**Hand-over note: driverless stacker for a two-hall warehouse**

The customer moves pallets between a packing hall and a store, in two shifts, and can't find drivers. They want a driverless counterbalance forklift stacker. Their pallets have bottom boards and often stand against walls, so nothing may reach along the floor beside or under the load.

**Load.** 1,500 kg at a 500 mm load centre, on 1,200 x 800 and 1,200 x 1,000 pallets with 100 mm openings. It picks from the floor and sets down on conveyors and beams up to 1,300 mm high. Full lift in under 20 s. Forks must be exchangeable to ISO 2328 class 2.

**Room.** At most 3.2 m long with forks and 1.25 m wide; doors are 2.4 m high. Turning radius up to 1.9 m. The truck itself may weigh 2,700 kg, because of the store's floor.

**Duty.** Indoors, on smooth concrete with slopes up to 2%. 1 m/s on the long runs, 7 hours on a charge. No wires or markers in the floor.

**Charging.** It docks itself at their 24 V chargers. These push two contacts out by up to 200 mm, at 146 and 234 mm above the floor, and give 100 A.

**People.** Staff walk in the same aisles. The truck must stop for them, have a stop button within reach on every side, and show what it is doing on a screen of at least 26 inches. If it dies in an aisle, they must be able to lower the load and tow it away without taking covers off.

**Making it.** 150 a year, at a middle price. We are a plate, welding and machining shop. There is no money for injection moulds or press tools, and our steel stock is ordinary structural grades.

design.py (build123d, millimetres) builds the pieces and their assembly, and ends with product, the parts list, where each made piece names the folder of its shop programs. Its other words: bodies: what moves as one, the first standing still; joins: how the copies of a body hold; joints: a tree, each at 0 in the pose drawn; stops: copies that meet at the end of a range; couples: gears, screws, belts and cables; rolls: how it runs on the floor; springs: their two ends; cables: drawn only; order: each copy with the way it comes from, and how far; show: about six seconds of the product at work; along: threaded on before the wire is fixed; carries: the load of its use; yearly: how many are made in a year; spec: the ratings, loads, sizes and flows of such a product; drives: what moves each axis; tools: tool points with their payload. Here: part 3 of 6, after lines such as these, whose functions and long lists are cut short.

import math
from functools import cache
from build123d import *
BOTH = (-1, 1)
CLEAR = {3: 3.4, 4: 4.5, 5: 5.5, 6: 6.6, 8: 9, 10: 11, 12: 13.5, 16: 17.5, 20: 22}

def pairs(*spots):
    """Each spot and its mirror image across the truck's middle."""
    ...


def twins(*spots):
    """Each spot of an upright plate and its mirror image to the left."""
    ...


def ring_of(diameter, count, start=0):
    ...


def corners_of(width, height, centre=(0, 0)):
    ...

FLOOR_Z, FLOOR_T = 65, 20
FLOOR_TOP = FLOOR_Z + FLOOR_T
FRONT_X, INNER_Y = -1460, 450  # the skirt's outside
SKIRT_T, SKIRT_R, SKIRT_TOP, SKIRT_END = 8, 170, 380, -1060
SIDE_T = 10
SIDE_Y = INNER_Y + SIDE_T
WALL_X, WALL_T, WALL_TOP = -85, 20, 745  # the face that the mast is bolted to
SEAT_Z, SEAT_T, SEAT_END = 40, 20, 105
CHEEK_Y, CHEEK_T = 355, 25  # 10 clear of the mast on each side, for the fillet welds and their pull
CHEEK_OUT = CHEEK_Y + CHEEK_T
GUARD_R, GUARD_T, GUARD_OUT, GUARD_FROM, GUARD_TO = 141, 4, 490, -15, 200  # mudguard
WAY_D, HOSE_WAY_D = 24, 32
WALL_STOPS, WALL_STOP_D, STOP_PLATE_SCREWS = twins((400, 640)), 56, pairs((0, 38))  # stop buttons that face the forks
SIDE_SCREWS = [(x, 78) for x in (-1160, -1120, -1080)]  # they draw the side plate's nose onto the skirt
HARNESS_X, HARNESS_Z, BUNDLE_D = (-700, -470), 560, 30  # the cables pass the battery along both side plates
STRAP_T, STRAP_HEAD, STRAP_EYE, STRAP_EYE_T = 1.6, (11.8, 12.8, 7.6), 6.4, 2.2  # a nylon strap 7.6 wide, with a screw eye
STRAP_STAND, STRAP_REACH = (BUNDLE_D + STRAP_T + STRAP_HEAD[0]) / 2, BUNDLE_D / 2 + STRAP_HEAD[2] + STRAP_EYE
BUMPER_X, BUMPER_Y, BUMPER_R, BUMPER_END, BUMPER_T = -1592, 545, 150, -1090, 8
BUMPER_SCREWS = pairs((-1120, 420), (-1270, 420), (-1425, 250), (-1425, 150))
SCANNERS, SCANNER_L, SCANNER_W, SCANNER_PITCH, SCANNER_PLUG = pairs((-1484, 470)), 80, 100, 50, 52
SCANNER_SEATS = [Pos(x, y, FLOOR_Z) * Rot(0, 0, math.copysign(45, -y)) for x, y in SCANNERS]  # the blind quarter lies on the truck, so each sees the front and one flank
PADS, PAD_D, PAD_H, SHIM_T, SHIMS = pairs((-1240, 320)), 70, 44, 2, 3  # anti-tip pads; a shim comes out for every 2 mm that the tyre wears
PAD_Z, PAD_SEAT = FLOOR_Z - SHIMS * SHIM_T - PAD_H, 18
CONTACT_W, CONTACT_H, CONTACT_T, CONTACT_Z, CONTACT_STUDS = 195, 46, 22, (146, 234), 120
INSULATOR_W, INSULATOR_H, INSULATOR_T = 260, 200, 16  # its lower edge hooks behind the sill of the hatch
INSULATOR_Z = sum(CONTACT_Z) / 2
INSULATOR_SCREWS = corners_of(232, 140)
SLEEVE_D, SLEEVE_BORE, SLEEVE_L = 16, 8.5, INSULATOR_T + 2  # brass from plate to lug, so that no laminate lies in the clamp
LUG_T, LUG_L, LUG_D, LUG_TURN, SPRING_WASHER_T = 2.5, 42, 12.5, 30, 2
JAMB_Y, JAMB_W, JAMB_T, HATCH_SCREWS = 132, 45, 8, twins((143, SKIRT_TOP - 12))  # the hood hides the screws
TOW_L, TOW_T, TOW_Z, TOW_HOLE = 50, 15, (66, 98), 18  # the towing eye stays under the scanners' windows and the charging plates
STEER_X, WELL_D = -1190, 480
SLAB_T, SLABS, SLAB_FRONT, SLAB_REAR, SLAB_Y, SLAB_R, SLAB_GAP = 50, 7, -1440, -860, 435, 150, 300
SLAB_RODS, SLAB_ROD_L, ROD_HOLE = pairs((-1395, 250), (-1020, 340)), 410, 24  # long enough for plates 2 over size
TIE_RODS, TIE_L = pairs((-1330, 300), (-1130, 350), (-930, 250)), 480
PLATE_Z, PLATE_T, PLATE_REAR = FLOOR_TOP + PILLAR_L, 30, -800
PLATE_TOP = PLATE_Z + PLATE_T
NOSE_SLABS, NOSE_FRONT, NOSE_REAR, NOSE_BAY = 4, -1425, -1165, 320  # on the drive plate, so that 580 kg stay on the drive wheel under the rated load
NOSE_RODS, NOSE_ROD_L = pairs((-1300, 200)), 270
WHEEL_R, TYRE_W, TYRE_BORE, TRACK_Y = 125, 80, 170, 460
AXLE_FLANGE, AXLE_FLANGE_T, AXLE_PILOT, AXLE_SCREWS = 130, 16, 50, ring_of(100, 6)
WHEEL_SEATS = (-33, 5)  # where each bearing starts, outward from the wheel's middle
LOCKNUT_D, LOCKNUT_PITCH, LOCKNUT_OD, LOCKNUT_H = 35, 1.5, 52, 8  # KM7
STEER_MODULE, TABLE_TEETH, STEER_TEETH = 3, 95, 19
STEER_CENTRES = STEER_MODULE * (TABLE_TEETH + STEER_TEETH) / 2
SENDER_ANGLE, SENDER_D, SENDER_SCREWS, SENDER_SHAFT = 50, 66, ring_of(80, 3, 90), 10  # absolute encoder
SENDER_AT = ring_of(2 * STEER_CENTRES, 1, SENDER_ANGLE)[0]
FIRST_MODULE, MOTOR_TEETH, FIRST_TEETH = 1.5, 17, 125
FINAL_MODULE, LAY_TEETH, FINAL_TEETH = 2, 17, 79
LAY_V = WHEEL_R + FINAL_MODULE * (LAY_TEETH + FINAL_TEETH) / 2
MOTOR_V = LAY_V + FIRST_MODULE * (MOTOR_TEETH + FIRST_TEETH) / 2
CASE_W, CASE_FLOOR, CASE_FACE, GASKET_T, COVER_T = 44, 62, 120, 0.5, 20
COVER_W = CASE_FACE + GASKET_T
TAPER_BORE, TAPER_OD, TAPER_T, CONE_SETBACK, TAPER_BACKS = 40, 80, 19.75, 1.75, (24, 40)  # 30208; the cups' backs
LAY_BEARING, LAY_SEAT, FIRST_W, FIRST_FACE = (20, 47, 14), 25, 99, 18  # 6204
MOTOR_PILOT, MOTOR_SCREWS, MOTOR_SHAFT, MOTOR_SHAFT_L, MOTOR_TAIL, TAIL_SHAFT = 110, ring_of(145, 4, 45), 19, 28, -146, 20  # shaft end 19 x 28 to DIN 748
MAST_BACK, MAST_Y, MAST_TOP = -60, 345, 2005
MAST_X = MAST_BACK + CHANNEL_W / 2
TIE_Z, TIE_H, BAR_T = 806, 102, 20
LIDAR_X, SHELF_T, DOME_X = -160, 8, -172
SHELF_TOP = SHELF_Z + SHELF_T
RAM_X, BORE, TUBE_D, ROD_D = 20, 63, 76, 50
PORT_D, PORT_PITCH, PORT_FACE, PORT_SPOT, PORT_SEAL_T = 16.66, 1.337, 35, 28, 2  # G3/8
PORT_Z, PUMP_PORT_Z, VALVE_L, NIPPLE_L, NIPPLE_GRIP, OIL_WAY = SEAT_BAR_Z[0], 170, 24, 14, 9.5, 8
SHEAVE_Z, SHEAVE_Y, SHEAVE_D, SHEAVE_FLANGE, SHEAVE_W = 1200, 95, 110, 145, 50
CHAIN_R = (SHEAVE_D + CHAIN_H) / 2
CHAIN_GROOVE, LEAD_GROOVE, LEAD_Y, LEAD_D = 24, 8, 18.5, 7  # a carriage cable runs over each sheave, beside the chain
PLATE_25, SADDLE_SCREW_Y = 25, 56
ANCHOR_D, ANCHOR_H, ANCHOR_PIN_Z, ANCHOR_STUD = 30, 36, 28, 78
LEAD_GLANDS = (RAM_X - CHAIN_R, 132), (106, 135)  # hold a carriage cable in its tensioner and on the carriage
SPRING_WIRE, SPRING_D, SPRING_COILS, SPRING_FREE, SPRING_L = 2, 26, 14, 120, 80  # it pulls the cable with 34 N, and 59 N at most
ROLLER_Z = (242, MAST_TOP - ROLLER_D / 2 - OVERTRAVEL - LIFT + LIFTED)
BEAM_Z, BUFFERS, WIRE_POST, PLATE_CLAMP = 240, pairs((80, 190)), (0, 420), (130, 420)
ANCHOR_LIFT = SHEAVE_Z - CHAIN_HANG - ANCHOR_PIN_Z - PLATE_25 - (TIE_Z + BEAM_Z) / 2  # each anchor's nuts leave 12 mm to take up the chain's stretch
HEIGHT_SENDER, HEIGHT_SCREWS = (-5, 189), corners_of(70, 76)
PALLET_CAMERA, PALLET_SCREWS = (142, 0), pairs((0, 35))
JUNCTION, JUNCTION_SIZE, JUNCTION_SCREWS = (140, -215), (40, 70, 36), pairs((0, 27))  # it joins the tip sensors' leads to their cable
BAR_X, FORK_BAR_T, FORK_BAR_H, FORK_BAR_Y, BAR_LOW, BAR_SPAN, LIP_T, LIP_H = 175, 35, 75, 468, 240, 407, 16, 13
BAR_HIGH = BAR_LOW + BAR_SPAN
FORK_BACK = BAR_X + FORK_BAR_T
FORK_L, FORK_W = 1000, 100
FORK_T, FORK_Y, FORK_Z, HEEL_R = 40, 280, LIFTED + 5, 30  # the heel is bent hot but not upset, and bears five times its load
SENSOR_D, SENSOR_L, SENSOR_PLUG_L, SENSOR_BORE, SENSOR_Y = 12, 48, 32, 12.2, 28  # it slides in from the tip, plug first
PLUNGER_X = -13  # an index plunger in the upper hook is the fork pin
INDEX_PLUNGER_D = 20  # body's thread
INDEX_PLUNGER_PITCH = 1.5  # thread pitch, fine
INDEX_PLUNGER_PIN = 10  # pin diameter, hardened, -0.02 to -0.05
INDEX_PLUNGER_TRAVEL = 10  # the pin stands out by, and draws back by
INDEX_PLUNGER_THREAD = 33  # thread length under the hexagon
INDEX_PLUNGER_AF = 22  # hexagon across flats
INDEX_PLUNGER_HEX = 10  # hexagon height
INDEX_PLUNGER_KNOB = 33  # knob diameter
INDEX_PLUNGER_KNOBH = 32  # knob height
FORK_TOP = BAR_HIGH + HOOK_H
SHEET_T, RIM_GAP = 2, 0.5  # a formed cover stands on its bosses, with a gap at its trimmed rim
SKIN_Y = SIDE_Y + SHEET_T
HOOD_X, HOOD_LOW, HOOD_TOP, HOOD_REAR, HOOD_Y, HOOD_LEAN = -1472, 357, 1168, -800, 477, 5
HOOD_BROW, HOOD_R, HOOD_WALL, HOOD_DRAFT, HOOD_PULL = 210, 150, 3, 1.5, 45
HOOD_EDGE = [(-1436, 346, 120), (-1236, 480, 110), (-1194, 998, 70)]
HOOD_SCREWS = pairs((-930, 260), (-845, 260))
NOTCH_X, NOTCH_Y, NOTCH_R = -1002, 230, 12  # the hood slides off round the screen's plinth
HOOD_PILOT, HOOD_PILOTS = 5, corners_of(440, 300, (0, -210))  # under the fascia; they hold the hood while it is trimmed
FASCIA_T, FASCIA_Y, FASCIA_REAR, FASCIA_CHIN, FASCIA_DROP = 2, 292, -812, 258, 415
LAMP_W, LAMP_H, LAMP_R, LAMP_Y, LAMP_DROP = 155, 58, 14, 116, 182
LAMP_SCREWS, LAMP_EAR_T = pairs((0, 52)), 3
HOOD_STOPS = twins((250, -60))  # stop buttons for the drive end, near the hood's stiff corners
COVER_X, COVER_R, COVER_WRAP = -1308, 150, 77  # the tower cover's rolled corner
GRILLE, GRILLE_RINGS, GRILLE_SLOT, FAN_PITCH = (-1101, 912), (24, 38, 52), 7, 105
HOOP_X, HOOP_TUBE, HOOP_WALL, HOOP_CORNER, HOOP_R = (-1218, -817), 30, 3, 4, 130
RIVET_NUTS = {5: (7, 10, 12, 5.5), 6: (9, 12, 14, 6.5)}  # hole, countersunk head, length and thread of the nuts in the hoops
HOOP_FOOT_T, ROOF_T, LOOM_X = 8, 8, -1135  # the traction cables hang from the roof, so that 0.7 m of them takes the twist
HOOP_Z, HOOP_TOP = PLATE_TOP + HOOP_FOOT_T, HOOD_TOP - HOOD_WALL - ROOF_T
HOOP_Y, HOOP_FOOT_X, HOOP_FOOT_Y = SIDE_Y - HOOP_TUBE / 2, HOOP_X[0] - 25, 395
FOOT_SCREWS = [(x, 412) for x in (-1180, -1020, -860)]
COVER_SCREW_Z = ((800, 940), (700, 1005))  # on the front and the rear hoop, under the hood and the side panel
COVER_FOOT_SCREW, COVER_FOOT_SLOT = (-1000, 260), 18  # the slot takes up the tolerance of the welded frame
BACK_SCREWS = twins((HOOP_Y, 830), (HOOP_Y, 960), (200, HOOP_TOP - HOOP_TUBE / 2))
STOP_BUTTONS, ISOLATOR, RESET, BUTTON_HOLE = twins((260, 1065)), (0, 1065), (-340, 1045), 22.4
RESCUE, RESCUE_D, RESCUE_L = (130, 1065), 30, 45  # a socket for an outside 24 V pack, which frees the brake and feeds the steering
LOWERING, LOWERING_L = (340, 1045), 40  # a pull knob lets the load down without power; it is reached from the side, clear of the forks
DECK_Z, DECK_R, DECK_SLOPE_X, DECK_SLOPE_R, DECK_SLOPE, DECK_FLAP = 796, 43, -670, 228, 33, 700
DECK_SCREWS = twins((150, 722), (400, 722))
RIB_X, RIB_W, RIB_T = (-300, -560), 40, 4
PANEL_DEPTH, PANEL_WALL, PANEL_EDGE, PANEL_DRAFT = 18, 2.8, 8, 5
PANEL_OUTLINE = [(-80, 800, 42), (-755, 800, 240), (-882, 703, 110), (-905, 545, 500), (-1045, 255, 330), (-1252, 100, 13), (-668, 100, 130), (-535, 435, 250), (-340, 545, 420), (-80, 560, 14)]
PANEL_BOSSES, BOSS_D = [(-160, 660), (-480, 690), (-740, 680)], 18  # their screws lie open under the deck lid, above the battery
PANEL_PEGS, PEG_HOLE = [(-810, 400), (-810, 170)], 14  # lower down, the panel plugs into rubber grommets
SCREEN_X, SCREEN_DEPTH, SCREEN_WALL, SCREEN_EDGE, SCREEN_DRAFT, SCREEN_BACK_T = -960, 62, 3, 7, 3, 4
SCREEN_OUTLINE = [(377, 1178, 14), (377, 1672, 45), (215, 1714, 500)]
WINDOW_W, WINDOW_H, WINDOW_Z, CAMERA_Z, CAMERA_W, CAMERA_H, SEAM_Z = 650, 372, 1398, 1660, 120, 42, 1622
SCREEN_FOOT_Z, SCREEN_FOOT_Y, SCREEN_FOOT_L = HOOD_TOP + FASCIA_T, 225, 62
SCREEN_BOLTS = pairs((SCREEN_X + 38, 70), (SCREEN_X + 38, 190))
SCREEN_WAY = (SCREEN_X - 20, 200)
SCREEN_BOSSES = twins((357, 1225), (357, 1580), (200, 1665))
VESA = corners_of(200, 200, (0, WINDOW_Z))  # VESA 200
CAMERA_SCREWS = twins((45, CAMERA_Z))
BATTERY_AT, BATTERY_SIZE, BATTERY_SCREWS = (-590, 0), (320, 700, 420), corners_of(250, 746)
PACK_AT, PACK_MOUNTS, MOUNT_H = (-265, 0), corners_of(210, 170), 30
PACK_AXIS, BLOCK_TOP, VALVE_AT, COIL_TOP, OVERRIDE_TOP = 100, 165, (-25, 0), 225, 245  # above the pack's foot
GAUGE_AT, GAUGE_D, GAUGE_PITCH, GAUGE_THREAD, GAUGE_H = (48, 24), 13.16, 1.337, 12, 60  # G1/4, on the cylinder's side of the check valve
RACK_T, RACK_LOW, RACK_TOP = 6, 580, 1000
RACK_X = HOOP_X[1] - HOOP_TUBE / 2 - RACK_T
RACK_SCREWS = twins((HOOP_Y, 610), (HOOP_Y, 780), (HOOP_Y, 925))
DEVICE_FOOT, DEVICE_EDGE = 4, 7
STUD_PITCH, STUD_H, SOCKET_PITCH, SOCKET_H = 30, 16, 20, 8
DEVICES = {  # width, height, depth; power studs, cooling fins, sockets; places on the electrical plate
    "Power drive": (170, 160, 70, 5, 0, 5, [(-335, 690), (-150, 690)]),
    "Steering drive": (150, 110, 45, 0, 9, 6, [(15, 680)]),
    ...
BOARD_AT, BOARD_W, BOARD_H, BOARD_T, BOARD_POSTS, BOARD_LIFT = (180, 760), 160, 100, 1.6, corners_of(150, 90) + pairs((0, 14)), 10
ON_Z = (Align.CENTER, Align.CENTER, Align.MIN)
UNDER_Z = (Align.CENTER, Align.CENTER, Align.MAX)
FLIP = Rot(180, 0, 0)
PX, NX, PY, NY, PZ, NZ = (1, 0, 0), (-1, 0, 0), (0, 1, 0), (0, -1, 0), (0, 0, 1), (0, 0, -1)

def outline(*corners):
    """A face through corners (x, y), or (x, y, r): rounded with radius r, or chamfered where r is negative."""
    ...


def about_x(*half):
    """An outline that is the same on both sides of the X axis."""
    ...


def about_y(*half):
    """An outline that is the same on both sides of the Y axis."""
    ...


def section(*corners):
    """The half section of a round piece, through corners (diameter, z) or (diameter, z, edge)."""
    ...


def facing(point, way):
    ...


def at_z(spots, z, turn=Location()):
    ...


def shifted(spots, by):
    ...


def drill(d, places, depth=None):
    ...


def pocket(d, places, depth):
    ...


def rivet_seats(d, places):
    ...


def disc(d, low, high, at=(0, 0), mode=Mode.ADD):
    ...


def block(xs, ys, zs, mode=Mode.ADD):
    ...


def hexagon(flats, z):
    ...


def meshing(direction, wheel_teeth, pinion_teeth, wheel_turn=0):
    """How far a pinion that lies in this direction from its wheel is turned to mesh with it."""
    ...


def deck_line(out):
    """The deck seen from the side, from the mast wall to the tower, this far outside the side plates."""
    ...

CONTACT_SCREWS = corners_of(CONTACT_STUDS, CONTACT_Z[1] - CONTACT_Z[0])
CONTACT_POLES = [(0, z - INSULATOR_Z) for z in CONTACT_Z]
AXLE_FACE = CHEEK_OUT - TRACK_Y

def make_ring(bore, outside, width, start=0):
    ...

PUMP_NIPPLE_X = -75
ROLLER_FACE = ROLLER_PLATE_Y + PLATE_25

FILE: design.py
def make_index_plunger_body():
    with BuildPart() as body:
        Cylinder(INDEX_PLUNGER_D / 2, INDEX_PLUNGER_THREAD, align=(Align.CENTER, Align.CENTER, Align.MAX))
        chamfer(body.edges().group_by(Axis.Z)[0], 0.6 * INDEX_PLUNGER_PITCH)
        with BuildSketch():
            RegularPolygon(INDEX_PLUNGER_AF / 2, 6, major_radius=False)
        extrude(amount=INDEX_PLUNGER_HEX)
        Cylinder(INDEX_PLUNGER_PIN / 2 + 0.03, 4 * INDEX_PLUNGER_THREAD, mode=Mode.SUBTRACT)
    return body.part


def make_index_plunger_plunger():
    low, r = INDEX_PLUNGER_HEX + 0.3, INDEX_PLUNGER_KNOB / 2  # the knob's underside
    with BuildPart() as plunger:
        with Locations((0, 0, -INDEX_PLUNGER_THREAD - INDEX_PLUNGER_TRAVEL)):
            Cylinder(INDEX_PLUNGER_PIN / 2, INDEX_PLUNGER_THREAD + INDEX_PLUNGER_TRAVEL + low + 1, align=(Align.CENTER, Align.CENTER, Align.MIN))
        chamfer(plunger.edges().group_by(Axis.Z)[0], 0.08 * INDEX_PLUNGER_PIN)
        with BuildSketch(Plane.XZ):
            with BuildLine():
                neck = Spline((0.62 * r, low), (0.94 * r, low + 0.55 * INDEX_PLUNGER_KNOBH), tangents=((-0.1, 1), (1, 0.9)))
                rim = ThreePointArc(neck @ 1, (r, low + 0.65 * INDEX_PLUNGER_KNOBH), (0.93 * r, low + 0.76 * INDEX_PLUNGER_KNOBH))
                crown = Spline(rim @ 1, (0, low + INDEX_PLUNGER_KNOBH), tangents=((-0.6, 0.5), (-1, 0)))
                Polyline(crown @ 1, (0, low), neck @ 0)
            make_face()
        revolve(axis=Axis.Z)
    return plunger.part


def make_pallet_camera():
    with BuildPart() as camera:
        Box(44, 100, 38, align=UNDER_Z)
        chamfer(camera.edges().filter_by(Axis.X), 4)
        pocket(16, [facing((22, y, -20), PX) for y in (-30, 0, 30)], 2)
        pocket(6, PALLET_SCREWS, 12)
    return camera.part


def make_junction_box():
    with BuildPart() as box:
        Box(*JUNCTION_SIZE, align=UNDER_Z)
        fillet(box.edges().filter_by(Axis.Z), 5)
        drill(CLEAR[5], JUNCTION_SCREWS)
    return box.part


def make_height_encoder():
    with BuildPart() as encoder:
        Box(84, 90, 5, align=ON_Z)
        block((-42, 42), (-30, 30), (5, 85))
        fillet(encoder.edges().filter_by(Axis.Y).group_by(Axis.Z)[-1], 15)
        disc(14, 85, 100, (WIRE_POST[0] - HEIGHT_SENDER[0], 20))
        drill(CLEAR[6], HEIGHT_SCREWS)
    return encoder.part


# ---------------------------------------------------------------- covers

LEAN = math.radians(HOOD_LEAN)
BROW_X = HOOD_X + (HOOD_TOP - HOOD_LOW) * math.tan(LEAN)  # where the hood's front and top would meet
BROW_LEG = HOOD_BROW * math.tan((math.pi / 2 - LEAN) / 2)
# The hood's flat front: the origin is where the brow begins, X points to -y, Y up the slope and Z out.
FRONT = Plane((BROW_X - BROW_LEG * math.sin(LEAN), 0, HOOD_TOP - BROW_LEG * math.cos(LEAN)), x_dir=NY, z_dir=(-math.cos(LEAN), 0, math.sin(LEAN)))
LAMPS = twins((LAMP_Y, -LAMP_DROP))
PULL = Vector(-math.sin(math.radians(HOOD_PULL)), 0, math.cos(math.radians(HOOD_PULL)))


def brow_profile(inset, low, rear):
    """The tower seen from the side, this far inside the hood's outside."""
    x = lambda z: HOOD_X + (z - HOOD_LOW) * math.tan(LEAN) + inset / math.cos(LEAN)
    top = HOOD_TOP - inset
    return Plane.XZ * outline((x(low), low), (rear, low), (rear, top), (x(top), top, HOOD_BROW - inset))


@cache
def tower_solid(inset):
    """The tower's form; its flanks draw in along the way that the hood leaves its tool."""
    draft, low, rear = math.radians(HOOD_DRAFT), -100, -300
    with BuildPart() as tower:
        extrude(brow_profile(inset, low, rear), amount=2 * HOOD_Y, both=True)
        for side in BOTH:
            normal = Vector(0, side * math.cos(draft), 0) + PULL * math.sin(draft)
            split(bisect_by=Plane(Vector(HOOD_EDGE[1][0], side * HOOD_Y, HOOD_EDGE[1][1]) - normal * inset, z_dir=normal), keep=Keep.BOTTOM)
        fillet([e for e in tower.edges() if abs(e.center().Y) > HOOD_Y / 2 and e.center().X < rear - 1 and e.center().Z > low + 1], HOOD_R - inset)
    return tower.part


def hood_trim():
    """What is kept of the formed hood, seen from the side."""
    front, top = HOOD_X - 20, HOOD_TOP + 20
    return Plane.XZ * outline((front, HOOD_EDGE[0][1]), *HOOD_EDGE, (HOOD_REAR, HOOD_EDGE[-1][1]), (HOOD_REAR, top), (front, top))


def lamp_windows():
    """With the holes for the stop buttons above the lamps."""
    with BuildSketch(FRONT, mode=Mode.PRIVATE) as windows:
        with Locations(*LAMPS):
            RectangleRounded(LAMP_W + 1, LAMP_H + 1, LAMP_R + 0.5)
        with Locations(*HOOD_STOPS):
            Circle(BUTTON_HOLE / 2)
    return windows.sketch.faces()


def notch_outline(inset, rear):
    return about_x((NOTCH_X + inset, NOTCH_Y - inset, NOTCH_R - inset), (rear, NOTCH_Y - inset))


def roof_holes(z):
    drill(CLEAR[6], at_z(HOOD_SCREWS, z), 12)
    extrude(Pos(0, 0, z) * notch_outline(0, 0), amount=-12, mode=Mode.SUBTRACT)


def make_hood():
    with BuildPart() as hood:
        add(tower_solid(0))
        add(tower_solid(HOOD_WALL), mode=Mode.SUBTRACT)
        extrude(hood_trim(), amount=2 * HOOD_Y, both=True, mode=Mode.INTERSECT)
        split(bisect_by=Plane((HOOD_X, 0, HOOD_LOW), z_dir=FRONT.y_dir))
        extrude(lamp_windows(), amount=10, both=True, mode=Mode.SUBTRACT)
        pocket(HOOD_PILOT, [FRONT.location * Pos(*spot) for spot in HOOD_PILOTS], HOOD_WALL)
        roof_holes(HOOD_TOP + 1)
    return hood.part


def make_fascia():
    with BuildPart() as fascia:
        extrude(brow_profile(-FASCIA_T, HOOD_LOW, FASCIA_REAR), amount=FASCIA_Y, both=True)
        extrude(brow_profile(0, 0, 0), amount=HOOD_Y, both=True, mode=Mode.SUBTRACT)
        with BuildSketch(FRONT):
            add(about_y((HOOD_Y, -40), (HOOD_Y, -1000)))
            add(about_y((FASCIA_Y, -40), (FASCIA_CHIN, -FASCIA_DROP, 105)), mode=Mode.SUBTRACT)
        extrude(amount=10, both=True, mode=Mode.SUBTRACT)
        extrude(lamp_windows(), amount=10, both=True, mode=Mode.SUBTRACT)
        roof_holes(SCREEN_FOOT_Z + 1)
    return fascia.part


def make_lamp():
    """The hood's inside is z = 0; two ears lie on the bosses there."""
    with BuildPart() as lamp:
        with BuildSketch(Plane.XY.offset(-PANEL_BOSS_L)):
            SlotCenterPoint((0, 0), LAMP_SCREWS[1], 20)
        extrude(amount=-LAMP_EAR_T)
        drill(CLEAR[6], LAMP_SCREWS)
        with BuildSketch():
            RectangleRounded(LAMP_W + 24, LAMP_H + 24, LAMP_R + 12)
        extrude(amount=-PANEL_BOSS_L - LAMP_EAR_T)
        with BuildSketch():
            RectangleRounded(LAMP_W, LAMP_H, LAMP_R)
        extrude(amount=HOOD_WALL + FASCIA_T + 1.5)
        chamfer(lamp.edges().group_by(Axis.Z)[-1], 1)
    return lamp.part


COVER_HOLES = [(x, z) for x, heights in zip(HOOP_X, COVER_SCREW_Z) for z in heights] + [COVER_FOOT_SCREW]
FAN_STUDS = corners_of(FAN_PITCH, FAN_PITCH, GRILLE)


@cache
def make_right_tower_cover():
    """The cover on the -y side, with its grille and the corner that wraps the skirt."""
    back, low, top, wrap = HOOD_REAR - SHEET_T, 292, 465, Axis((COVER_X, COVER_R - SKIN_Y, 0), NZ)
    with BuildPart() as cover:
        with BuildSketch(Plane.XZ.offset(SIDE_Y)):
            add(outline((COVER_X, low), (-1268, low, 3), (-1268, 208, 4), (-945, 208, 10), (-860, 600, 20), (back, 660), (back, 1016), (-1245, 1016, 20), (-1245, 560, 20), (COVER_X + 10, top), (COVER_X, top)))
            with Locations(GRILLE):
                Circle(5, mode=Mode.SUBTRACT)
                for radius in GRILLE_RINGS:
                    with PolarLocations(0, 4, 45):
                        SlotArc(Edge.make_circle(radius, start_angle=-24, end_angle=24), GRILLE_SLOT, mode=Mode.SUBTRACT)
            with Locations(*COVER_HOLES[:-1]):
                Circle(CLEAR[5] / 2, mode=Mode.SUBTRACT)
            with Locations(COVER_FOOT_SCREW):
                SlotOverall(COVER_FOOT_SLOT, CLEAR[5], rotation=90, mode=Mode.SUBTRACT)
            with Locations(*FAN_STUDS):
                Circle(2, mode=Mode.SUBTRACT)
        extrude(amount=SHEET_T)
        revolve(cover.faces().sort_by(Axis.X)[0], wrap, COVER_WRAP)
    return cover.part


def make_left_tower_cover():
    with BuildPart() as cover:
        add(mirror(make_right_tower_cover(), Plane.XZ, mode=Mode.PRIVATE))
    return cover.part


def make_tower_back():
    shoulder = HOOD_EDGE[-1][1] + 2
    with BuildPart() as back:
        with BuildSketch():
            add(about_y((SKIN_Y - 1, 740, 3), (SKIN_Y - 1, shoulder), (SKIN_Y + 8, shoulder), (SKIN_Y + 8, HOOD_TOP - HOOD_WALL - 1, HOOD_R - 2)))
            with Locations((0, 900)):
                with GridLocations(130, 18, 4, 5):
                    SlotOverall(100, 6, mode=Mode.SUBTRACT)
        extrude(amount=SHEET_T)
        drill(CLEAR[5], BACK_SCREWS)
        drill(BUTTON_HOLE, [*STOP_BUTTONS, ISOLATOR, RESET, LOWERING])
        drill(RESCUE_D + 0.5, [RESCUE])
    return back.part


def make_deck_lid():
    inner, outer = deck_line(0), deck_line(SHEET_T)
    with BuildPart() as lid:
        extrude(Plane.XZ * outline((WALL_X + SHEET_T, DECK_FLAP), *outer, *reversed(inner), (WALL_X, DECK_FLAP)), amount=SKIN_Y - 0.5, both=True)
        pocket(CLEAR[6], [facing((WALL_X + SHEET_T, y, z), PX) for y, z in DECK_SCREWS], SHEET_T)
    return lid.part


def make_deck_rib():
    with BuildPart() as rib:
        extrude(outline((0, 0), (RIB_W, 0), (RIB_W, RIB_T), (RIB_T, RIB_T), (RIB_T, RIB_W), (0, RIB_W)), amount=INNER_Y - 2, both=True)
    return rib.part


def tray_solid(face, depth, edge, draft, inset, below=0):
    """A shallow form that stands on z = 0, with drafted sides and a rounded edge; with an inset, the room inside it."""
    lean = math.radians(draft)
    grow = below * math.tan(lean) - inset / math.cos(lean)
    rim = Face(face.outer_wire().offset_2d(grow)) if grow else face
    with BuildPart() as tray:
        extrude(Pos(0, 0, -below) * (rim if rim.normal_at().Z > 0 else -rim), amount=depth - inset + below, taper=draft)
        fillet(tray.faces().sort_by(Axis.Z)[-1].edges(), edge - inset)
    return tray.part


def panel_solid(inset, below=0):
    return tray_solid(outline(*PANEL_OUTLINE), PANEL_DEPTH, PANEL_EDGE, PANEL_DRAFT, inset, below)


@cache
def make_right_side_panel():
    with BuildPart() as panel:
        add(panel_solid(0, -RIM_GAP))
        add(panel_solid(PANEL_WALL, 1), mode=Mode.SUBTRACT)
    return panel.part


def make_left_side_panel():
    with BuildPart() as panel:
        add(mirror(make_right_side_panel(), Plane.YZ, mode=Mode.PRIVATE))
    return panel.part


PANEL_BOSS_L, SCREEN_BOSS_L = SHEET_T + PANEL_DEPTH - PANEL_WALL, SCREEN_DEPTH - SCREEN_WALL


def boss(length):
    """Bonded inside a formed cover; it takes a heat-set insert at z = 0."""
    with BuildPart() as post:
        revolve(section((7, 0, -0.3), (BOSS_D, 0, -0.5), (BOSS_D, length, -0.5), (0, length), (0, 14.1), (7, 12)), Axis.Z)
    return post.part


def make_panel_boss():
    return boss(PANEL_BOSS_L)


def make_panel_peg():
    """Bonded like a boss; the side plate's face is z = 0, and the barb lies behind the grommet."""
    neck, barb = PEG_HOLE - 4, -SIDE_T - 2
    with BuildPart() as peg:
        revolve(section((0, barb - 7), (neck - 3, barb - 7), (neck + 1.5, barb - 2), (neck + 1.5, barb), (neck, barb), (neck, 2), (BOSS_D, 2, -0.5), (BOSS_D, PANEL_BOSS_L, -0.5), (0, PANEL_BOSS_L)), Axis.Z)
    return peg.part


def make_screen_boss():
    return boss(SCREEN_BOSS_L)

# ---------------------------------------------------------------- tower frame

def hoop(side_holes):
    """Square tube bent to the hood's section, in the YZ plane."""
    with BuildPart() as tube:
        with BuildLine(Plane.YZ) as path:
            top = HOOP_TOP - HOOP_TUBE / 2
            FilletPolyline((-HOOP_Y, HOOP_Z), (-HOOP_Y, top), (HOOP_Y, top), (HOOP_Y, HOOP_Z), radius=HOOP_R)
        with BuildSketch(Plane((0, -HOOP_Y, HOOP_Z))):
            RectangleRounded(HOOP_TUBE, HOOP_TUBE, HOOP_CORNER)
            RectangleRounded(HOOP_TUBE - 2 * HOOP_WALL, HOOP_TUBE - 2 * HOOP_WALL, HOOP_CORNER - HOOP_WALL, mode=Mode.SUBTRACT)
        sweep(path=path.wire())
        rivet_seats(5, [facing((0, side * SIDE_Y, z), (0, side, 0)) for side in BOTH for z in side_holes])
    return tube.part


def make_front_hoop():
    return hoop(COVER_SCREW_Z[0])


def make_rear_hoop():
    with BuildPart() as tube:
        add(hoop(COVER_SCREW_Z[1]))
        rivet_seats(5, [facing((HOOP_TUBE / 2, y, z), PX) for y, z in BACK_SCREWS])
        rivet_seats(6, [facing((-HOOP_TUBE / 2, y, z), NX) for y, z in RACK_SCREWS])
    return tube.part


def make_hoop_foot():
    with BuildPart() as foot:
        extrude(outline((HOOP_FOOT_X, HOOP_FOOT_Y, 5), (HOOD_REAR, HOOP_FOOT_Y, 5), (HOOD_REAR, SIDE_Y - 0.5), (HOOP_FOOT_X, SIDE_Y - 0.5)), amount=HOOP_FOOT_T)
        drill(CLEAR[8], FOOT_SCREWS)
    return foot.part


def make_roof_plate():
    with BuildPart() as roof:
        with BuildSketch():
            add(about_x((HOOP_X[0] + 9, 290, 10), (HOOP_X[1] + 5, 290, 10)))
            with Locations((-1065, 0)):
                RectangleRounded(90, 460, 30, mode=Mode.SUBTRACT)
        extrude(amount=ROOF_T)
        drill(8, SCREEN_BOLTS)
        drill(6, HOOD_SCREWS + [(LOOM_X, STRAP_REACH)])
        drill(WAY_D, [SCREEN_WAY])
    return roof.part


def make_screen_plinth():
    """Fills the hood's notch, so that the screen's bolts clamp steel only."""
    with BuildPart() as plinth:
        extrude(notch_outline(2, HOOD_REAR), amount=HOOD_WALL + FASCIA_T)
        drill(CLEAR[8], SCREEN_BOLTS)
        drill(WAY_D, [SCREEN_WAY])
    return plinth.part


def device_screws(name):
    width, height, *_, places = DEVICES[name]
    return [spot for place in places for spot in corners_of(width - 2 * DEVICE_EDGE, height - 2 * DEVICE_EDGE, place)]


DEVICE_SCREWS = [spot for name in DEVICES for spot in device_screws(name)]


def make_electrical_plate():
    with BuildPart() as plate:
        extrude(about_y((SIDE_Y - 2, RACK_LOW, 8), (SIDE_Y - 2, RACK_TOP, 8)), amount=RACK_T)
        drill(CLEAR[6], RACK_SCREWS)
        drill(5, DEVICE_SCREWS)
        drill(3, shifted(BOARD_POSTS, BOARD_AT))
    return plate.part


# ---------------------------------------------------------------- screen: X points to -y, Y up, Z to the viewer

def screen_solid(inset, below=0):
    return tray_solid(about_y(*SCREEN_OUTLINE), SCREEN_DEPTH, SCREEN_EDGE, SCREEN_DRAFT, inset, below)


SEAM_W, SEAM_L, SEAM_DEEP = 2, 730, 0.8


def make_screen_shell():
    with BuildPart() as shell:
        add(screen_solid(0, -RIM_GAP))
        add(screen_solid(SCREEN_WALL, 1), mode=Mode.SUBTRACT)
        with BuildSketch(Plane.XY.offset(SCREEN_DEPTH)):
            with Locations((0, WINDOW_Z)):
                RectangleRounded(WINDOW_W, WINDOW_H, 5)
            with Locations((0, CAMERA_Z)):
                SlotOverall(CAMERA_W, CAMERA_H)
        extrude(amount=-2 * SCREEN_WALL, mode=Mode.SUBTRACT)
        with BuildSketch(Plane.XY.offset(SCREEN_DEPTH)):
            with Locations((0, SEAM_Z)):
                SlotOverall(SEAM_L, SEAM_W)
        extrude(amount=-SEAM_DEEP, mode=Mode.SUBTRACT)
        pocket(20, [facing((-SCREEN_WAY[1], SCREEN_OUTLINE[0][1] - 1, SCREEN_X - SCREEN_WAY[0]), NY)], 10)
    return shell.part


def make_screen_back():
    t, low, bend = SCREEN_BACK_T, SCREEN_FOOT_Z, SCREEN_OUTLINE[0][1]
    with BuildPart() as back:
        extrude(about_y(*SCREEN_OUTLINE), amount=-t)
        extrude(Plane.ZY * outline((0, bend), (0, low, 2 * t), (-SCREEN_FOOT_L, low), (-SCREEN_FOOT_L, low + t), (-t, low + t, t), (-t, bend)), amount=SCREEN_FOOT_Y, both=True)
        drill(CLEAR[6], SCREEN_BOSSES + VESA + CAMERA_SCREWS)
        pocket(CLEAR[8], [facing((y, low + t, SCREEN_X - x), PY) for x, y in SCREEN_BOLTS], t)
    return back.part


def make_display():
    with BuildPart() as display:
        block((-WINDOW_W / 2 - 18, WINDOW_W / 2 + 18), (WINDOW_Z - WINDOW_H / 2 - 14, WINDOW_Z + WINDOW_H / 2 + 14), (SCREEN_BOSS_L - 14, SCREEN_BOSS_L - 0.3))
        block((-170, 170), (WINDOW_Z - 125, WINDOW_Z + 125), (0, SCREEN_BOSS_L - 14))
        pocket(6, at_z(VESA, 0, FLIP), 12)
    return display.part


def make_camera():
    with BuildPart() as camera:
        with BuildSketch():
            with Locations((0, CAMERA_Z)):
                SlotOverall(CAMERA_W - 2, CAMERA_H - 2)
        extrude(amount=SCREEN_DEPTH - 1)
        pocket(26, at_z(twins((26, CAMERA_Z)), SCREEN_DEPTH - 1), 3)
        pocket(6, at_z(CAMERA_SCREWS, 0, FLIP), 12)
    return camera.part


# ---------------------------------------------------------------- bought electrics and hydraulics

def make_panel_switch(head):
    """A 22 mm operator; the panel's face is z = 0."""
    with BuildPart() as switch:
        revolve(section((0, -16), (22, -16, -0.8), (22, 0), *head), Axis.Z)
    return switch.part


MUSHROOM = ((29.5, 0), (29.5, 11), (20, 11), (20, 20), (40, 20), (40, 39, 9), (0, 39))
ISOLATOR_KNOB = ((50, 0), (50, 8, -2), (18, 8), (18, 24), (56, 24), (56, 42, 6), (0, 42))
FLAT_BUTTON = ((28, 0), (28, 3, -1), (18, 3), (18, 4), (0, 4))


def make_lowering_knob():
    """The panel end of a control cable; a spring in it returns the knob."""
    with BuildPart() as knob:
        revolve(section((0, -LOWERING_L), (10, -LOWERING_L, -1), (10, -16), (22, -16, -0.8), (22, 0), (28, 0), (28, 4, -1), (10, 4), (10, 18), (34, 22), (34, 32, 4), (0, 32)), Axis.Z)
    return knob.part


def make_rescue_socket():
    """With its dust cap on."""
    with BuildPart() as socket:
        revolve(section((0, -RESCUE_L), (26, -RESCUE_L, -1), (26, -16), (RESCUE_D, -16, -0.8), (RESCUE_D, 0), (40, 0), (40, 4, -1), (34, 4), (34, 20, 2), (0, 20)), Axis.Z)
    return socket.part


def make_contact_block(width, height, depth):
    """Screws onto the operator from behind the panel."""
    with BuildPart() as contacts:
        disc(29, -8, 0)
        block((-width / 2, width / 2), (-height / 2, height / 2), (-depth, -8))
        pocket(22, [(0, 0)], 15)
    return contacts.part


def make_fan():  # frame and rotor as one piece
    with BuildPart() as fan:
        with BuildSketch():
            RectangleRounded(120, 120, 7)
            Circle(57.8, mode=Mode.SUBTRACT)
        extrude(amount=25)
        disc(42, 2, 25)
        with Locations((0, 0, 23.3)), PolarLocations(38, 4):
            Box(42, 6, 3.4)
        with Locations(*[Rot(0, 0, 360 * k / 7) * Pos(37, 0, 11) * Rot(35, 0, 0) for k in range(7)]):
            Box(37, 22, 1.2)
        drill(4.3, corners_of(FAN_PITCH, FAN_PITCH))
    return fan.part


def make_sounder():
    with BuildPart() as sounder:
        with BuildSketch():
            RectangleRounded(120, 120, 7)
        extrude(amount=25)
        disc(60, 25, 45)
        revolve(section((0, 0), (110, 0), (30, 20), (0, 16)), Axis.Z, mode=Mode.SUBTRACT)
        drill(4.3, corners_of(FAN_PITCH, FAN_PITCH))
    return sounder.part


def sockets_of(name):
    """Each socket's place across the device and above its base, in as many rows as its width asks; the outer row first."""
    width, _, depth, _, _, sockets, _ = DEVICES[name]
    rows = math.ceil(sockets * SOCKET_PITCH / width)
    return [((k - (sockets / rows - 1) / 2) * SOCKET_PITCH, depth / 2 + ((rows - 1) / 2 - row) * SOCKET_PITCH) for row in range(rows) for k in range(sockets // rows)]


def make_device(name):
    """A housed unit on a base plate with four screws: power studs and cooling fins on its face, sockets on its lower side."""
    width, height, depth, studs, fins, _, _ = DEVICES[name]
    inner = height - 4 * DEVICE_EDGE
    with BuildPart() as device:
        Box(width, height, DEVICE_FOOT, align=ON_Z)
        with BuildSketch(Plane.XY.offset(DEVICE_FOOT)):
            RectangleRounded(width - 4, inner, 5)
        extrude(amount=depth - DEVICE_FOOT)
        if studs:
            with Locations((0, inner / 4, depth)), GridLocations(STUD_PITCH, 0, studs, 1):
                Cylinder(7, 6, align=ON_Z)
                Cylinder(4, STUD_H, align=ON_Z)
        if fins:
            with Locations((0, 0, depth)), GridLocations((width - 20) / fins, 0, fins, 1):
                Box(5, inner, 16, mode=Mode.SUBTRACT)
        with Locations(*[(across, -inner / 2, above) for across, above in sockets_of(name)]):
            Box(16, 2 * SOCKET_H, 18)
        drill(CLEAR[5], corners_of(width - 2 * DEVICE_EDGE, height - 2 * DEVICE_EDGE))
    return device.part


def make_io_board():
    with BuildPart() as board:
        Box(BOARD_W, BOARD_H, BOARD_T, align=ON_Z)
        drill(3.2, BOARD_POSTS)
    return board.part


def make_board_post():
    with BuildPart() as post:
        with BuildSketch():
            RegularPolygon(2.75, 6, major_radius=False)
        extrude(amount=BOARD_LIFT)
        disc(3, -6, 0)
        pocket(3, [(0, 0, BOARD_LIFT)], 7)
    return post.part


def make_battery():
    length, width, height = BATTERY_SIZE
    with BuildPart() as battery:
        Box(length, width, height - 30, align=ON_Z)
        block((-length / 2 - 2, length / 2 + 2), (-width / 2 - 2, width / 2 + 2), (height - 30, height))  # lid
        block((-length / 2, length / 2), (-width / 2 - 42, width / 2 + 42), (0, 6))  # feet
        block((-150, -90), (180, 290), (height, height + 36))  # 320 A plug
        for side in BOTH:
            block((-30, 30), (side * 320, side * 328), (height, height + 45))
        drill(26, [facing((0, 0, height + 24), PY)])  # lifting eyes
        drill(CLEAR[10], BATTERY_SCREWS)
    return battery.part


PUMP_PORT = (PUMP_NIPPLE_X, 0, PUMP_PORT_Z - FLOOR_TOP - MOUNT_H)


def make_pump_block():
    """Foot, manifold with gear pump, check and relief valves, and the lowering valve's coil, with the override that a control cable pulls."""
    with BuildPart() as pump:
        with BuildSketch():
            RectangleRounded(250, 210, 15)
        extrude(amount=6)
        block((-65, 65), (-40, 40), (6, BLOCK_TOP))
        with Locations(facing((0, 40, PACK_AXIS), PY)):
            Cylinder(60, 18, align=ON_Z)  # the tank's spigot
        disc(38, BLOCK_TOP, COIL_TOP, VALVE_AT)
        disc(16, COIL_TOP, OVERRIDE_TOP, VALVE_AT)
        disc(24, BLOCK_TOP, BLOCK_TOP + 30, (30, 0))
        pocket(GAUGE_D, at_z([GAUGE_AT], BLOCK_TOP), GAUGE_THREAD + 2)
        with Locations(facing(PUMP_PORT, NX)):
            Cylinder(11, 10, align=UNDER_Z)
            Cylinder(PORT_D / 2, NIPPLE_L, align=ON_Z)
            Cylinder(OIL_WAY / 2, 2 * NIPPLE_L, mode=Mode.SUBTRACT)
        drill(CLEAR[8], PACK_MOUNTS)
        pocket(8, [facing((x, -40, PACK_AXIS + z), NY) for x, z in MOTOR_SCREWS], 18)
    return pump.part


def make_pressure_sensor():
    with BuildPart() as sensor:
        extrude(hexagon(22, 0), amount=10)
        revolve(section((0, -GAUGE_THREAD), (GAUGE_D, -GAUGE_THREAD, -0.8), (GAUGE_D, 0), (21, 0), (21, GAUGE_H - 14, -2), (12, GAUGE_H - 14), (12, GAUGE_H, -0.6), (0, GAUGE_H)), Axis.Z)
    return sensor.part


def make_pump_motor():
    with BuildPart() as motor:
        with BuildSketch(Plane.XY.offset(40)):
            RectangleRounded(130, 130, 12)
        extrude(amount=10)
        drill(CLEAR[8], MOTOR_SCREWS)
        revolve(section((0, 50), (128, 50), (128, 235, -3), (120, 235), (120, 270, 10), (0, 270)), Axis.Z)
        block((-30, 30), (55, 84), (170, 225))
    return motor.part


def make_oil_tank():
    with BuildPart() as tank:
        revolve(section((120, 40), (130, 40), (130, 60), (170, 70, 6), (170, 350, 25), (0, 350), (0, 347), (164, 347, 22), (164, 72), (120, 62)), Axis.Z)
        with Locations(facing((0, -82, 290), NY)):
            Cylinder(20, 30, align=ON_Z)  # filler and breather
    return tank.part


def make_grommet(hole, panel, lip=4):
    """Lines a cable's way through a plate, which lies from z = 0 up."""
    with BuildPart() as grommet:
        revolve(section((hole - 4, -2, 0.8), (hole + lip, -2, 0.8), (hole + lip, 0), (hole, 0), (hole, panel), (hole + lip, panel), (hole + lip, panel + 2, 0.8), (hole - 4, panel + 2, 0.8)), Axis.Z)
    return grommet.part


def make_cable_gland():
    """M16 x 1.5; the thread points to -z."""
    with BuildPart() as gland:
        extrude(hexagon(18, 0), amount=5)
        revolve(section((0, -6), (16, -6, -0.7), (16, 6), (18, 6), (18, 21, 4), (0, 21)), Axis.Z)
        drill(LEAD_D + 0.4, [(0, 0)])
    return gland.part


def make_cable_strap():
    """The bundle runs along Z; the eye lies on the wall at y = -STRAP_STAND, on the +X side."""
    r, (length, width, height) = BUNDLE_D / 2, STRAP_HEAD
    with BuildPart() as strap:
        extrude(outline((-r - STRAP_T, r + STRAP_T, r + STRAP_T), (-r - STRAP_T, -r - STRAP_T, r + STRAP_T), (r + STRAP_T, -r - STRAP_T), (r + STRAP_T, r + STRAP_T, r + STRAP_T)), amount=height / 2, both=True)
        drill(BUNDLE_D, [(0, 0)])
        block((r + 0.5, r + height), (-STRAP_STAND, length - STRAP_STAND), (-width / 2, width / 2))
        with BuildSketch(Plane.XZ.offset(STRAP_STAND)):
            with Locations((STRAP_REACH - 2, 0)):
                RectangleRounded(2 * STRAP_EYE + 4, width, 5)
            with Locations((STRAP_REACH, 0)):
                Circle(STRAP_EYE / 2, mode=Mode.SUBTRACT)
        extrude(amount=-STRAP_EYE_T)
    return strap.part


def make_rubber_mount(d, height, thread, tapped):
    with BuildPart() as mount:
        revolve(section((0, -16), (thread, -16, -0.8), (thread, 0), (d, 0), (d, height, -2), (0, height)), Axis.Z)
        if tapped:
            pocket(thread, [(0, 0, height)], 12)
    return mount.part


# ---------------------------------------------------------------- standard parts

SOCKET = {3: (5.5, 2.5), 4: (7, 3), 5: (8.5, 4), 6: (10, 5), 8: (13, 6), 10: (16, 8), 12: (18, 10), 20: (30, 17)}  # head, key
NUTS = {4: (7, 3.2), 8: (13, 6.8), 12: (18, 6), 16: (24, 14.8), 20: (30, 18)}  # across flats, height


def hex_socket(flats, top, depth):
    with BuildSketch(Plane.XY.offset(top)) as key:
        RegularPolygon(flats / 2, 6, major_radius=False)
    extrude(key.sketch, amount=-depth, mode=Mode.SUBTRACT)


@cache
def make_cap_screw(d, length):
    head, key = SOCKET[d]
    with BuildPart() as screw:
        revolve(section((0, -length), (d, -length, -0.5), (d, 0), (head, 0), (head, d, -0.1 * d), (0, d)), Axis.Z)
        hex_socket(key, d, 0.55 * d)
    return screw.part


@cache
def make_button_screw(d, length):
    head = {5: 9.5, 6: 10.5, 8: 14}[d]
    with BuildPart() as screw:
        revolve(section((0, -length), (d, -length, -0.5), (d, 0), (head, 0), (head, 0.1 * d), (0.8 * head, 0.38 * d), (0.5 * head, 0.55 * d), (0, 0.55 * d)), Axis.Z)
        hex_socket(SOCKET[d][1] - 1, 0.55 * d, 0.35 * d)
    return screw.part


@cache
def make_sunk_screw(d, length):
    with BuildPart() as screw:
        revolve(section((0, -length), (d, -length, -0.5), (d, -0.62 * d), (2.24 * d, 0), (0, 0)), Axis.Z)
        hex_socket(0.6 * d, 0, 0.4 * d)
    return screw.part


def make_rivet_nut(d):
    """With its countersunk head flush at z = 0; drawn without the collar that setting folds behind the wall."""
    hole, head, length, thread = RIVET_NUTS[d]
    with BuildPart() as nut:
        revolve(section((d + 0.6, 0), (d + 0.6, thread - length), (d, thread - length), (d, -length), (hole, -length, -0.4), (hole, (hole - head) / 2), (head, 0)), Axis.Z)
    return nut.part


def make_o_ring(bore, cord):
    with BuildPart() as ring:
        Torus((bore + cord) / 2, cord / 2)
    return ring.part


def make_set_screw(d, length):
    with BuildPart() as screw:
        revolve(section((0, -length), (d, -length, -0.6), (d, 0), (0, 0)), Axis.Z)
        hex_socket(d / 2, 0, 0.4 * d)
    return screw.part


@cache
def make_nut(d, *size):
    flats, height = size or NUTS[d]
    with BuildPart() as nut:
        with BuildSketch():
            RegularPolygon(flats / 2, 6, major_radius=False)
            Circle(d / 2, mode=Mode.SUBTRACT)
        extrude(amount=height)
    return nut.part


@cache
def make_locknut():
    with BuildPart() as nut:
        revolve(section((LOCKNUT_D, 0), (LOCKNUT_OD, 0, -0.5), (LOCKNUT_OD, LOCKNUT_H, -2), (LOCKNUT_D, LOCKNUT_H)), Axis.Z)
        with PolarLocations(LOCKNUT_OD / 2, 4):
            Box(4, 5, 3 * LOCKNUT_H, mode=Mode.SUBTRACT)
    return nut.part


def make_pin(d, length, start=0):
    with BuildPart() as pin:
        revolve(section((0, start), (d, start, -0.1 * d), (d, start + length, -0.1 * d), (0, start + length)), Axis.Z)
    return pin.part


def make_key(width, height, length, z, floor):
    """A parallel key as it lies in its seat on the +X side of a shaft."""
    with BuildPart() as key:
        with BuildSketch(Plane.YZ.offset(floor)):
            with Locations((0, z)):
                SlotOverall(length, width, rotation=90)
        extrude(amount=height)
    return key.part


def make_circlip(bore, outside, thickness, gap=6):
    with BuildPart() as clip:
        add(make_ring(bore, outside, thickness))
        block((0, outside), (-gap / 2, gap / 2), (0, thickness), Mode.SUBTRACT)
    return clip.part


def make_bearing_ring(bore, outside, width, outer):
    """One ring of a sealed ball bearing; the balls are drawn as a ridge on the inner ring."""
    split_d, gap = bore + 0.32 * (outside - bore), 0.06 * outer
    track = [(split_d + gap, 0), (split_d + gap, 0.3 * width), (split_d + gap + 0.3 * width, 0.5 * width), (split_d + gap, 0.7 * width), (split_d + gap, width)]
    edge = outside if outer else bore
    with BuildPart() as ring:
        revolve(section(*track, (edge, width, -0.6), (edge, 0, -0.6)), Axis.Z)
    return ring.part


def make_oil_plug():
    with BuildPart() as plug:
        revolve(section((0, -12), (12, -12, -0.8), (12, 0), (17, 0), (17, 3, -0.5), (0, 3)), Axis.Z)
        hex_socket(6, 3, 7)
    return plug.part


def make_breather():
    with BuildPart() as breather:
        extrude(hexagon(17, 0), amount=6)
        revolve(section((4, -10), (12, -10, -0.8), (12, 8), (16, 8), (16, 16, 2), (0, 16), (0, 12), (4, 12)), Axis.Z)
        pocket(4, [(0, 0, 6)], 6)
        drill(2, [facing((0, 0, 10), PY)])
    return breather.part


def make_wave_washer(bore, outside, thickness, height):
    """Three waves, at the working height."""
    rise = (height - thickness) / 2
    rims = [Edge.make_spline([(x, y, rise * (1 + math.cos(3 * math.atan2(y, x)))) for x, y in ring_of(d, 36)], periodic=True) for d in (bore, outside)]
    with BuildPart() as washer:
        extrude(Face.make_surface_from_curves(*rims), amount=thickness, dir=PZ)
    return washer.part


# ---------------------------------------------------------------- where the pieces stand

def lengthwise(y):
    """For a plate drawn in side view; it lies from y toward -y."""
    return Pos(0, y, 0) * Rot(90, 0, 0)


def crosswise(x):
    """For a plate drawn in end view; it lies from x toward +x."""
    return Plane.YZ.offset(x).location


def both_sides(inner_y, thickness):
    return [lengthwise(-inner_y), lengthwise(inner_y + thickness)]


def outward(x, y, z):
    """One place on each side of the truck, with Z pointing out."""
    return [Pos(x, side * y, z) * Rot(-90 * side, 0, 0) for side in BOTH]


def on(frames, spots=((0, 0),), z=0, turn=Location()):
    return [frame * place for frame in frames for place in at_z(spots, z, turn)]


HERE = [Location()]
STEER = [Pos(STEER_X, 0, 0)]
UNIT = [STEER[0] * Rot(90, 0, 0)]
LAY_TURN = meshing(90, FINAL_TEETH, LAY_TEETH)
WHEEL_AXIS, LAY_AXIS, MOTOR_AXIS = (on(UNIT, [(0, v)]) for v in (WHEEL_R, LAY_V, MOTOR_V))
LAY_SHAFT = on(LAY_AXIS, turn=Rot(0, 0, LAY_TURN))
ROTOR = on(MOTOR_AXIS, turn=Rot(0, 0, meshing(90, FIRST_TEETH, MOTOR_TEETH, LAY_TURN)))
BRAKE = on(MOTOR_AXIS, z=MOTOR_TAIL, turn=FLIP)
TAPERS = on(WHEEL_AXIS, z=TAPER_BACKS[0], turn=FLIP) + on(WHEEL_AXIS, z=TAPER_BACKS[1])
LAY_BEARINGS = on(LAY_AXIS, z=CASE_FLOOR - LAY_BEARING[2]) + on(LAY_AXIS, z=COVER_W)
GEARHEAD, SENDER = on(STEER, [(STEER_CENTRES, 0)], PLATE_TOP), on(STEER, [SENDER_AT], PLATE_TOP)
STEER_PINION = on(GEARHEAD, turn=Rot(0, 0, meshing(0, TABLE_TEETH, STEER_TEETH)))
SENDER_PINION = on(SENDER, turn=Rot(0, 0, meshing(SENDER_ANGLE, TABLE_TEETH, STEER_TEETH)))
WHEELS = outward(0, TRACK_Y, WHEEL_R)
WHEEL_BEARINGS = [wheel * Pos(0, 0, z) for wheel in WHEELS for z in WHEEL_SEATS]
UPRIGHTS = [Pos(MAST_X, -MAST_Y, 0), Pos(MAST_X, MAST_Y, 0) * Rot(0, 0, 180)]
RAM, LIDAR = [Pos(RAM_X, 0, 0)], [Pos(LIDAR_X, 0, SHELF_TOP)]
SHEAVES = outward(RAM_X, SHEAVE_Y, SHEAVE_Z)
ROLLERS = [outward(MAST_X, ROLLER_FACE, z)[k] for k in (0, 1) for z in ROLLER_Z]
ANCHOR_SEATS = at_z(pairs((RAM_X - CHAIN_R, SHEAVE_Y)), TIE_Z + PLATE_25) + at_z(pairs((RAM_X + CHAIN_R, SHEAVE_Y)), BEAM_Z + PLATE_25)
ANCHORS = on(ANCHOR_SEATS, z=ANCHOR_LIFT)
ANCHOR_PINS = on(ANCHORS, z=ANCHOR_PIN_Z, turn=Rot(-90, 0, 0))
TENSIONERS = at_z(pairs(LEAD_GLANDS[0]), TIE_Z - SPRING_L)
PORT = [facing((RAM_X - PORT_FACE, 0, PORT_Z), NX)]
WALL = [crosswise(WALL_X - WALL_T)]
FORKS = at_z(pairs((FORK_BACK, FORK_Y)), 0)
FORK_PINS = on(FORKS, [(PLUNGER_X, 0)], FORK_TOP)
FLANKS = on(FORKS, z=FORK_Z, turn=lengthwise(FORK_W / 2))
TIP_SENSORS = on(FORKS, [(FORK_T + FORK_L - 2, SENSOR_Y)], FORK_Z + FORK_T / 2, Rot(0, -90, 0))
POSTS = outward(BAR_X + FORK_BAR_T / 2, FORK_BAR_Y, (BAR_LOW + BAR_HIGH) / 2)
CONTACTS = [crosswise(FRONT_X + SKIRT_T) * Pos(0, INSULATOR_Z)]
POLES = on(CONTACTS, CONTACT_POLES)
HATCH = [Plane((FRONT_X + SKIRT_T, 0, 0), x_dir=NY, z_dir=NX).location]
STOP_PLATES = on(WALL, WALL_STOPS, WALL_T)
SLAB_NUTS = at_z(SLAB_RODS, FLOOR_TOP + SLABS * SLAB_T) + at_z(NOSE_RODS, PLATE_TOP + NOSE_SLABS * SLAB_T)
PACK = [Pos(*PACK_AT, FLOOR_TOP + MOUNT_H)]
RACK = [Plane((RACK_X, 0, 0), x_dir=NY, z_dir=NX).location]
BACK = [crosswise(HOOD_REAR)]
SCREEN = [Plane((SCREEN_X, 0, 0), x_dir=NY, z_dir=NX).location]
GRILLES = on(outward(GRILLE[0], SIDE_Y, GRILLE[1]), turn=FLIP)
PANEL_SEATS = [outward(x, SIDE_Y, z)[k] for k in (0, 1) for x, z in PANEL_BOSSES]
PEG_SEATS = [outward(x, SIDE_Y, z)[k] for k in (0, 1) for x, z in PANEL_PEGS]
LAMP_FRAMES = on([FRONT.location], LAMPS, -HOOD_WALL)
LAMP_SEATS = on(LAMP_FRAMES, LAMP_SCREWS, -PANEL_BOSS_L)
HOOP_SEATS = [outward(x, SIDE_Y, z)[k] for k in (0, 1) for x, z in COVER_HOLES[:-1]]
STRAPS = [Plane((x, side * (INNER_Y - STRAP_STAND), HARNESS_Z), x_dir=PZ, z_dir=(side, 0, 0)).location for side in BOTH for x in HARNESS_X]
STRAPS += [Plane((LOOM_X, 0, HOOP_TOP - STRAP_STAND), x_dir=PY, z_dir=NX).location]
STRAP_EYES = [strap * facing((STRAP_REACH, STRAP_EYE_T - STRAP_STAND, 0), PY) for strap in STRAPS]

PLACES = {
    "Floor": [Pos(0, 0, FLOOR_Z)],
    "Skirt": HERE,
    "Hatch jamb": [crosswise(FRONT_X + SKIRT_T)] + on(HATCH, z=-JAMB_T),
    "Towing eye": [lengthwise(TOW_T / 2)],
    "Hatch": HATCH,
    "Hatch screw": on(HATCH, HATCH_SCREWS, SKIRT_T),
    "Side plate": both_sides(INNER_Y, SIDE_T),
    "Side screw": [outward(x, SIDE_Y, z)[k] for k in (0, 1) for x, z in SIDE_SCREWS],
    "Mast wall": WALL,
    "Cheek": both_sides(CHEEK_Y, CHEEK_T),
    "Mast seat": [Pos(0, 0, SEAT_Z)],
    "Mudguard": on(both_sides(CHEEK_OUT, GUARD_OUT - CHEEK_OUT), [(0, WHEEL_R)], turn=Rot(0, 0, GUARD_FROM)),
    "Ballast slab": [Pos(0, 0, FLOOR_TOP + k * SLAB_T) for k in range(SLABS)],
    "Slab rod": at_z(SLAB_RODS, FLOOR_Z + SLAB_ROD_L),
    "Nose slab": [Pos(0, 0, PLATE_TOP + k * SLAB_T) for k in range(NOSE_SLABS)],
    "Nose rod": at_z(NOSE_RODS, PLATE_Z + NOSE_ROD_L),
    "Slab washer": SLAB_NUTS,
    "Slab nut": on(SLAB_NUTS, z=3),
    "Pillar": at_z(TIE_RODS, FLOOR_TOP),
    "Tie rod": at_z(TIE_RODS, FLOOR_Z + TIE_L),
    "Tie washer": at_z(TIE_RODS, PLATE_TOP),
    "Tie nut": at_z(TIE_RODS, PLATE_TOP + 3),
    "Drive plate": [Pos(0, 0, PLATE_Z)],
    "Bumper plate": [Pos(0, 0, FLOOR_Z - BUMPER_T)],
    "Bumper screw": at_z(BUMPER_SCREWS, FLOOR_Z - BUMPER_T, FLIP),
    "Bumper edge": HERE,
    "Scanner body": SCANNER_SEATS,
    "Scanner window": SCANNER_SEATS,
    "Scanner pane": SCANNER_SEATS,
    "Scanner plug": SCANNER_SEATS,
    "Scanner screw": on(SCANNER_SEATS, corners_of(SCANNER_PITCH, SCANNER_PITCH), -BUMPER_T, FLIP),
    "Anti-tip pad": at_z(PADS, PAD_Z),
    "Pad shim": [place for k in range(SHIMS) for place in at_z(PADS, FLOOR_Z - (k + 1) * SHIM_T)],
    "Pad screw": at_z(PADS, PAD_Z + PAD_SEAT, FLIP),

    "Charging plate": [crosswise(FRONT_X + SKIRT_T) * Pos(0, z) for z in CONTACT_Z],
    "Insulator": CONTACTS,
    "Contact washer": on(CONTACTS, CONTACT_SCREWS, INSULATOR_T),
    "Contact screw": on(CONTACTS, CONTACT_SCREWS, INSULATOR_T + 1.6),
    "Contact sleeve": POLES,
    "Cable lug": on(POLES, z=SLEEVE_L, turn=Rot(0, 0, LUG_TURN)),
    "Lug washer": on(POLES, z=SLEEVE_L + LUG_T),
    "Lug screw": on(POLES, z=SLEEVE_L + LUG_T + SPRING_WASHER_T),
    "Insulator washer": on(CONTACTS, INSULATOR_SCREWS, INSULATOR_T),
    "Insulator screw": on(CONTACTS, INSULATOR_SCREWS, INSULATOR_T + 1.6),
    "Stub axle": WHEELS,
    "Axle screw": on(WHEELS, AXLE_SCREWS, AXLE_FACE + AXLE_FLANGE_T),
    "Load hub": WHEELS,
    "Load tyre": WHEELS,
    "Wheel bearing inner": WHEEL_BEARINGS,
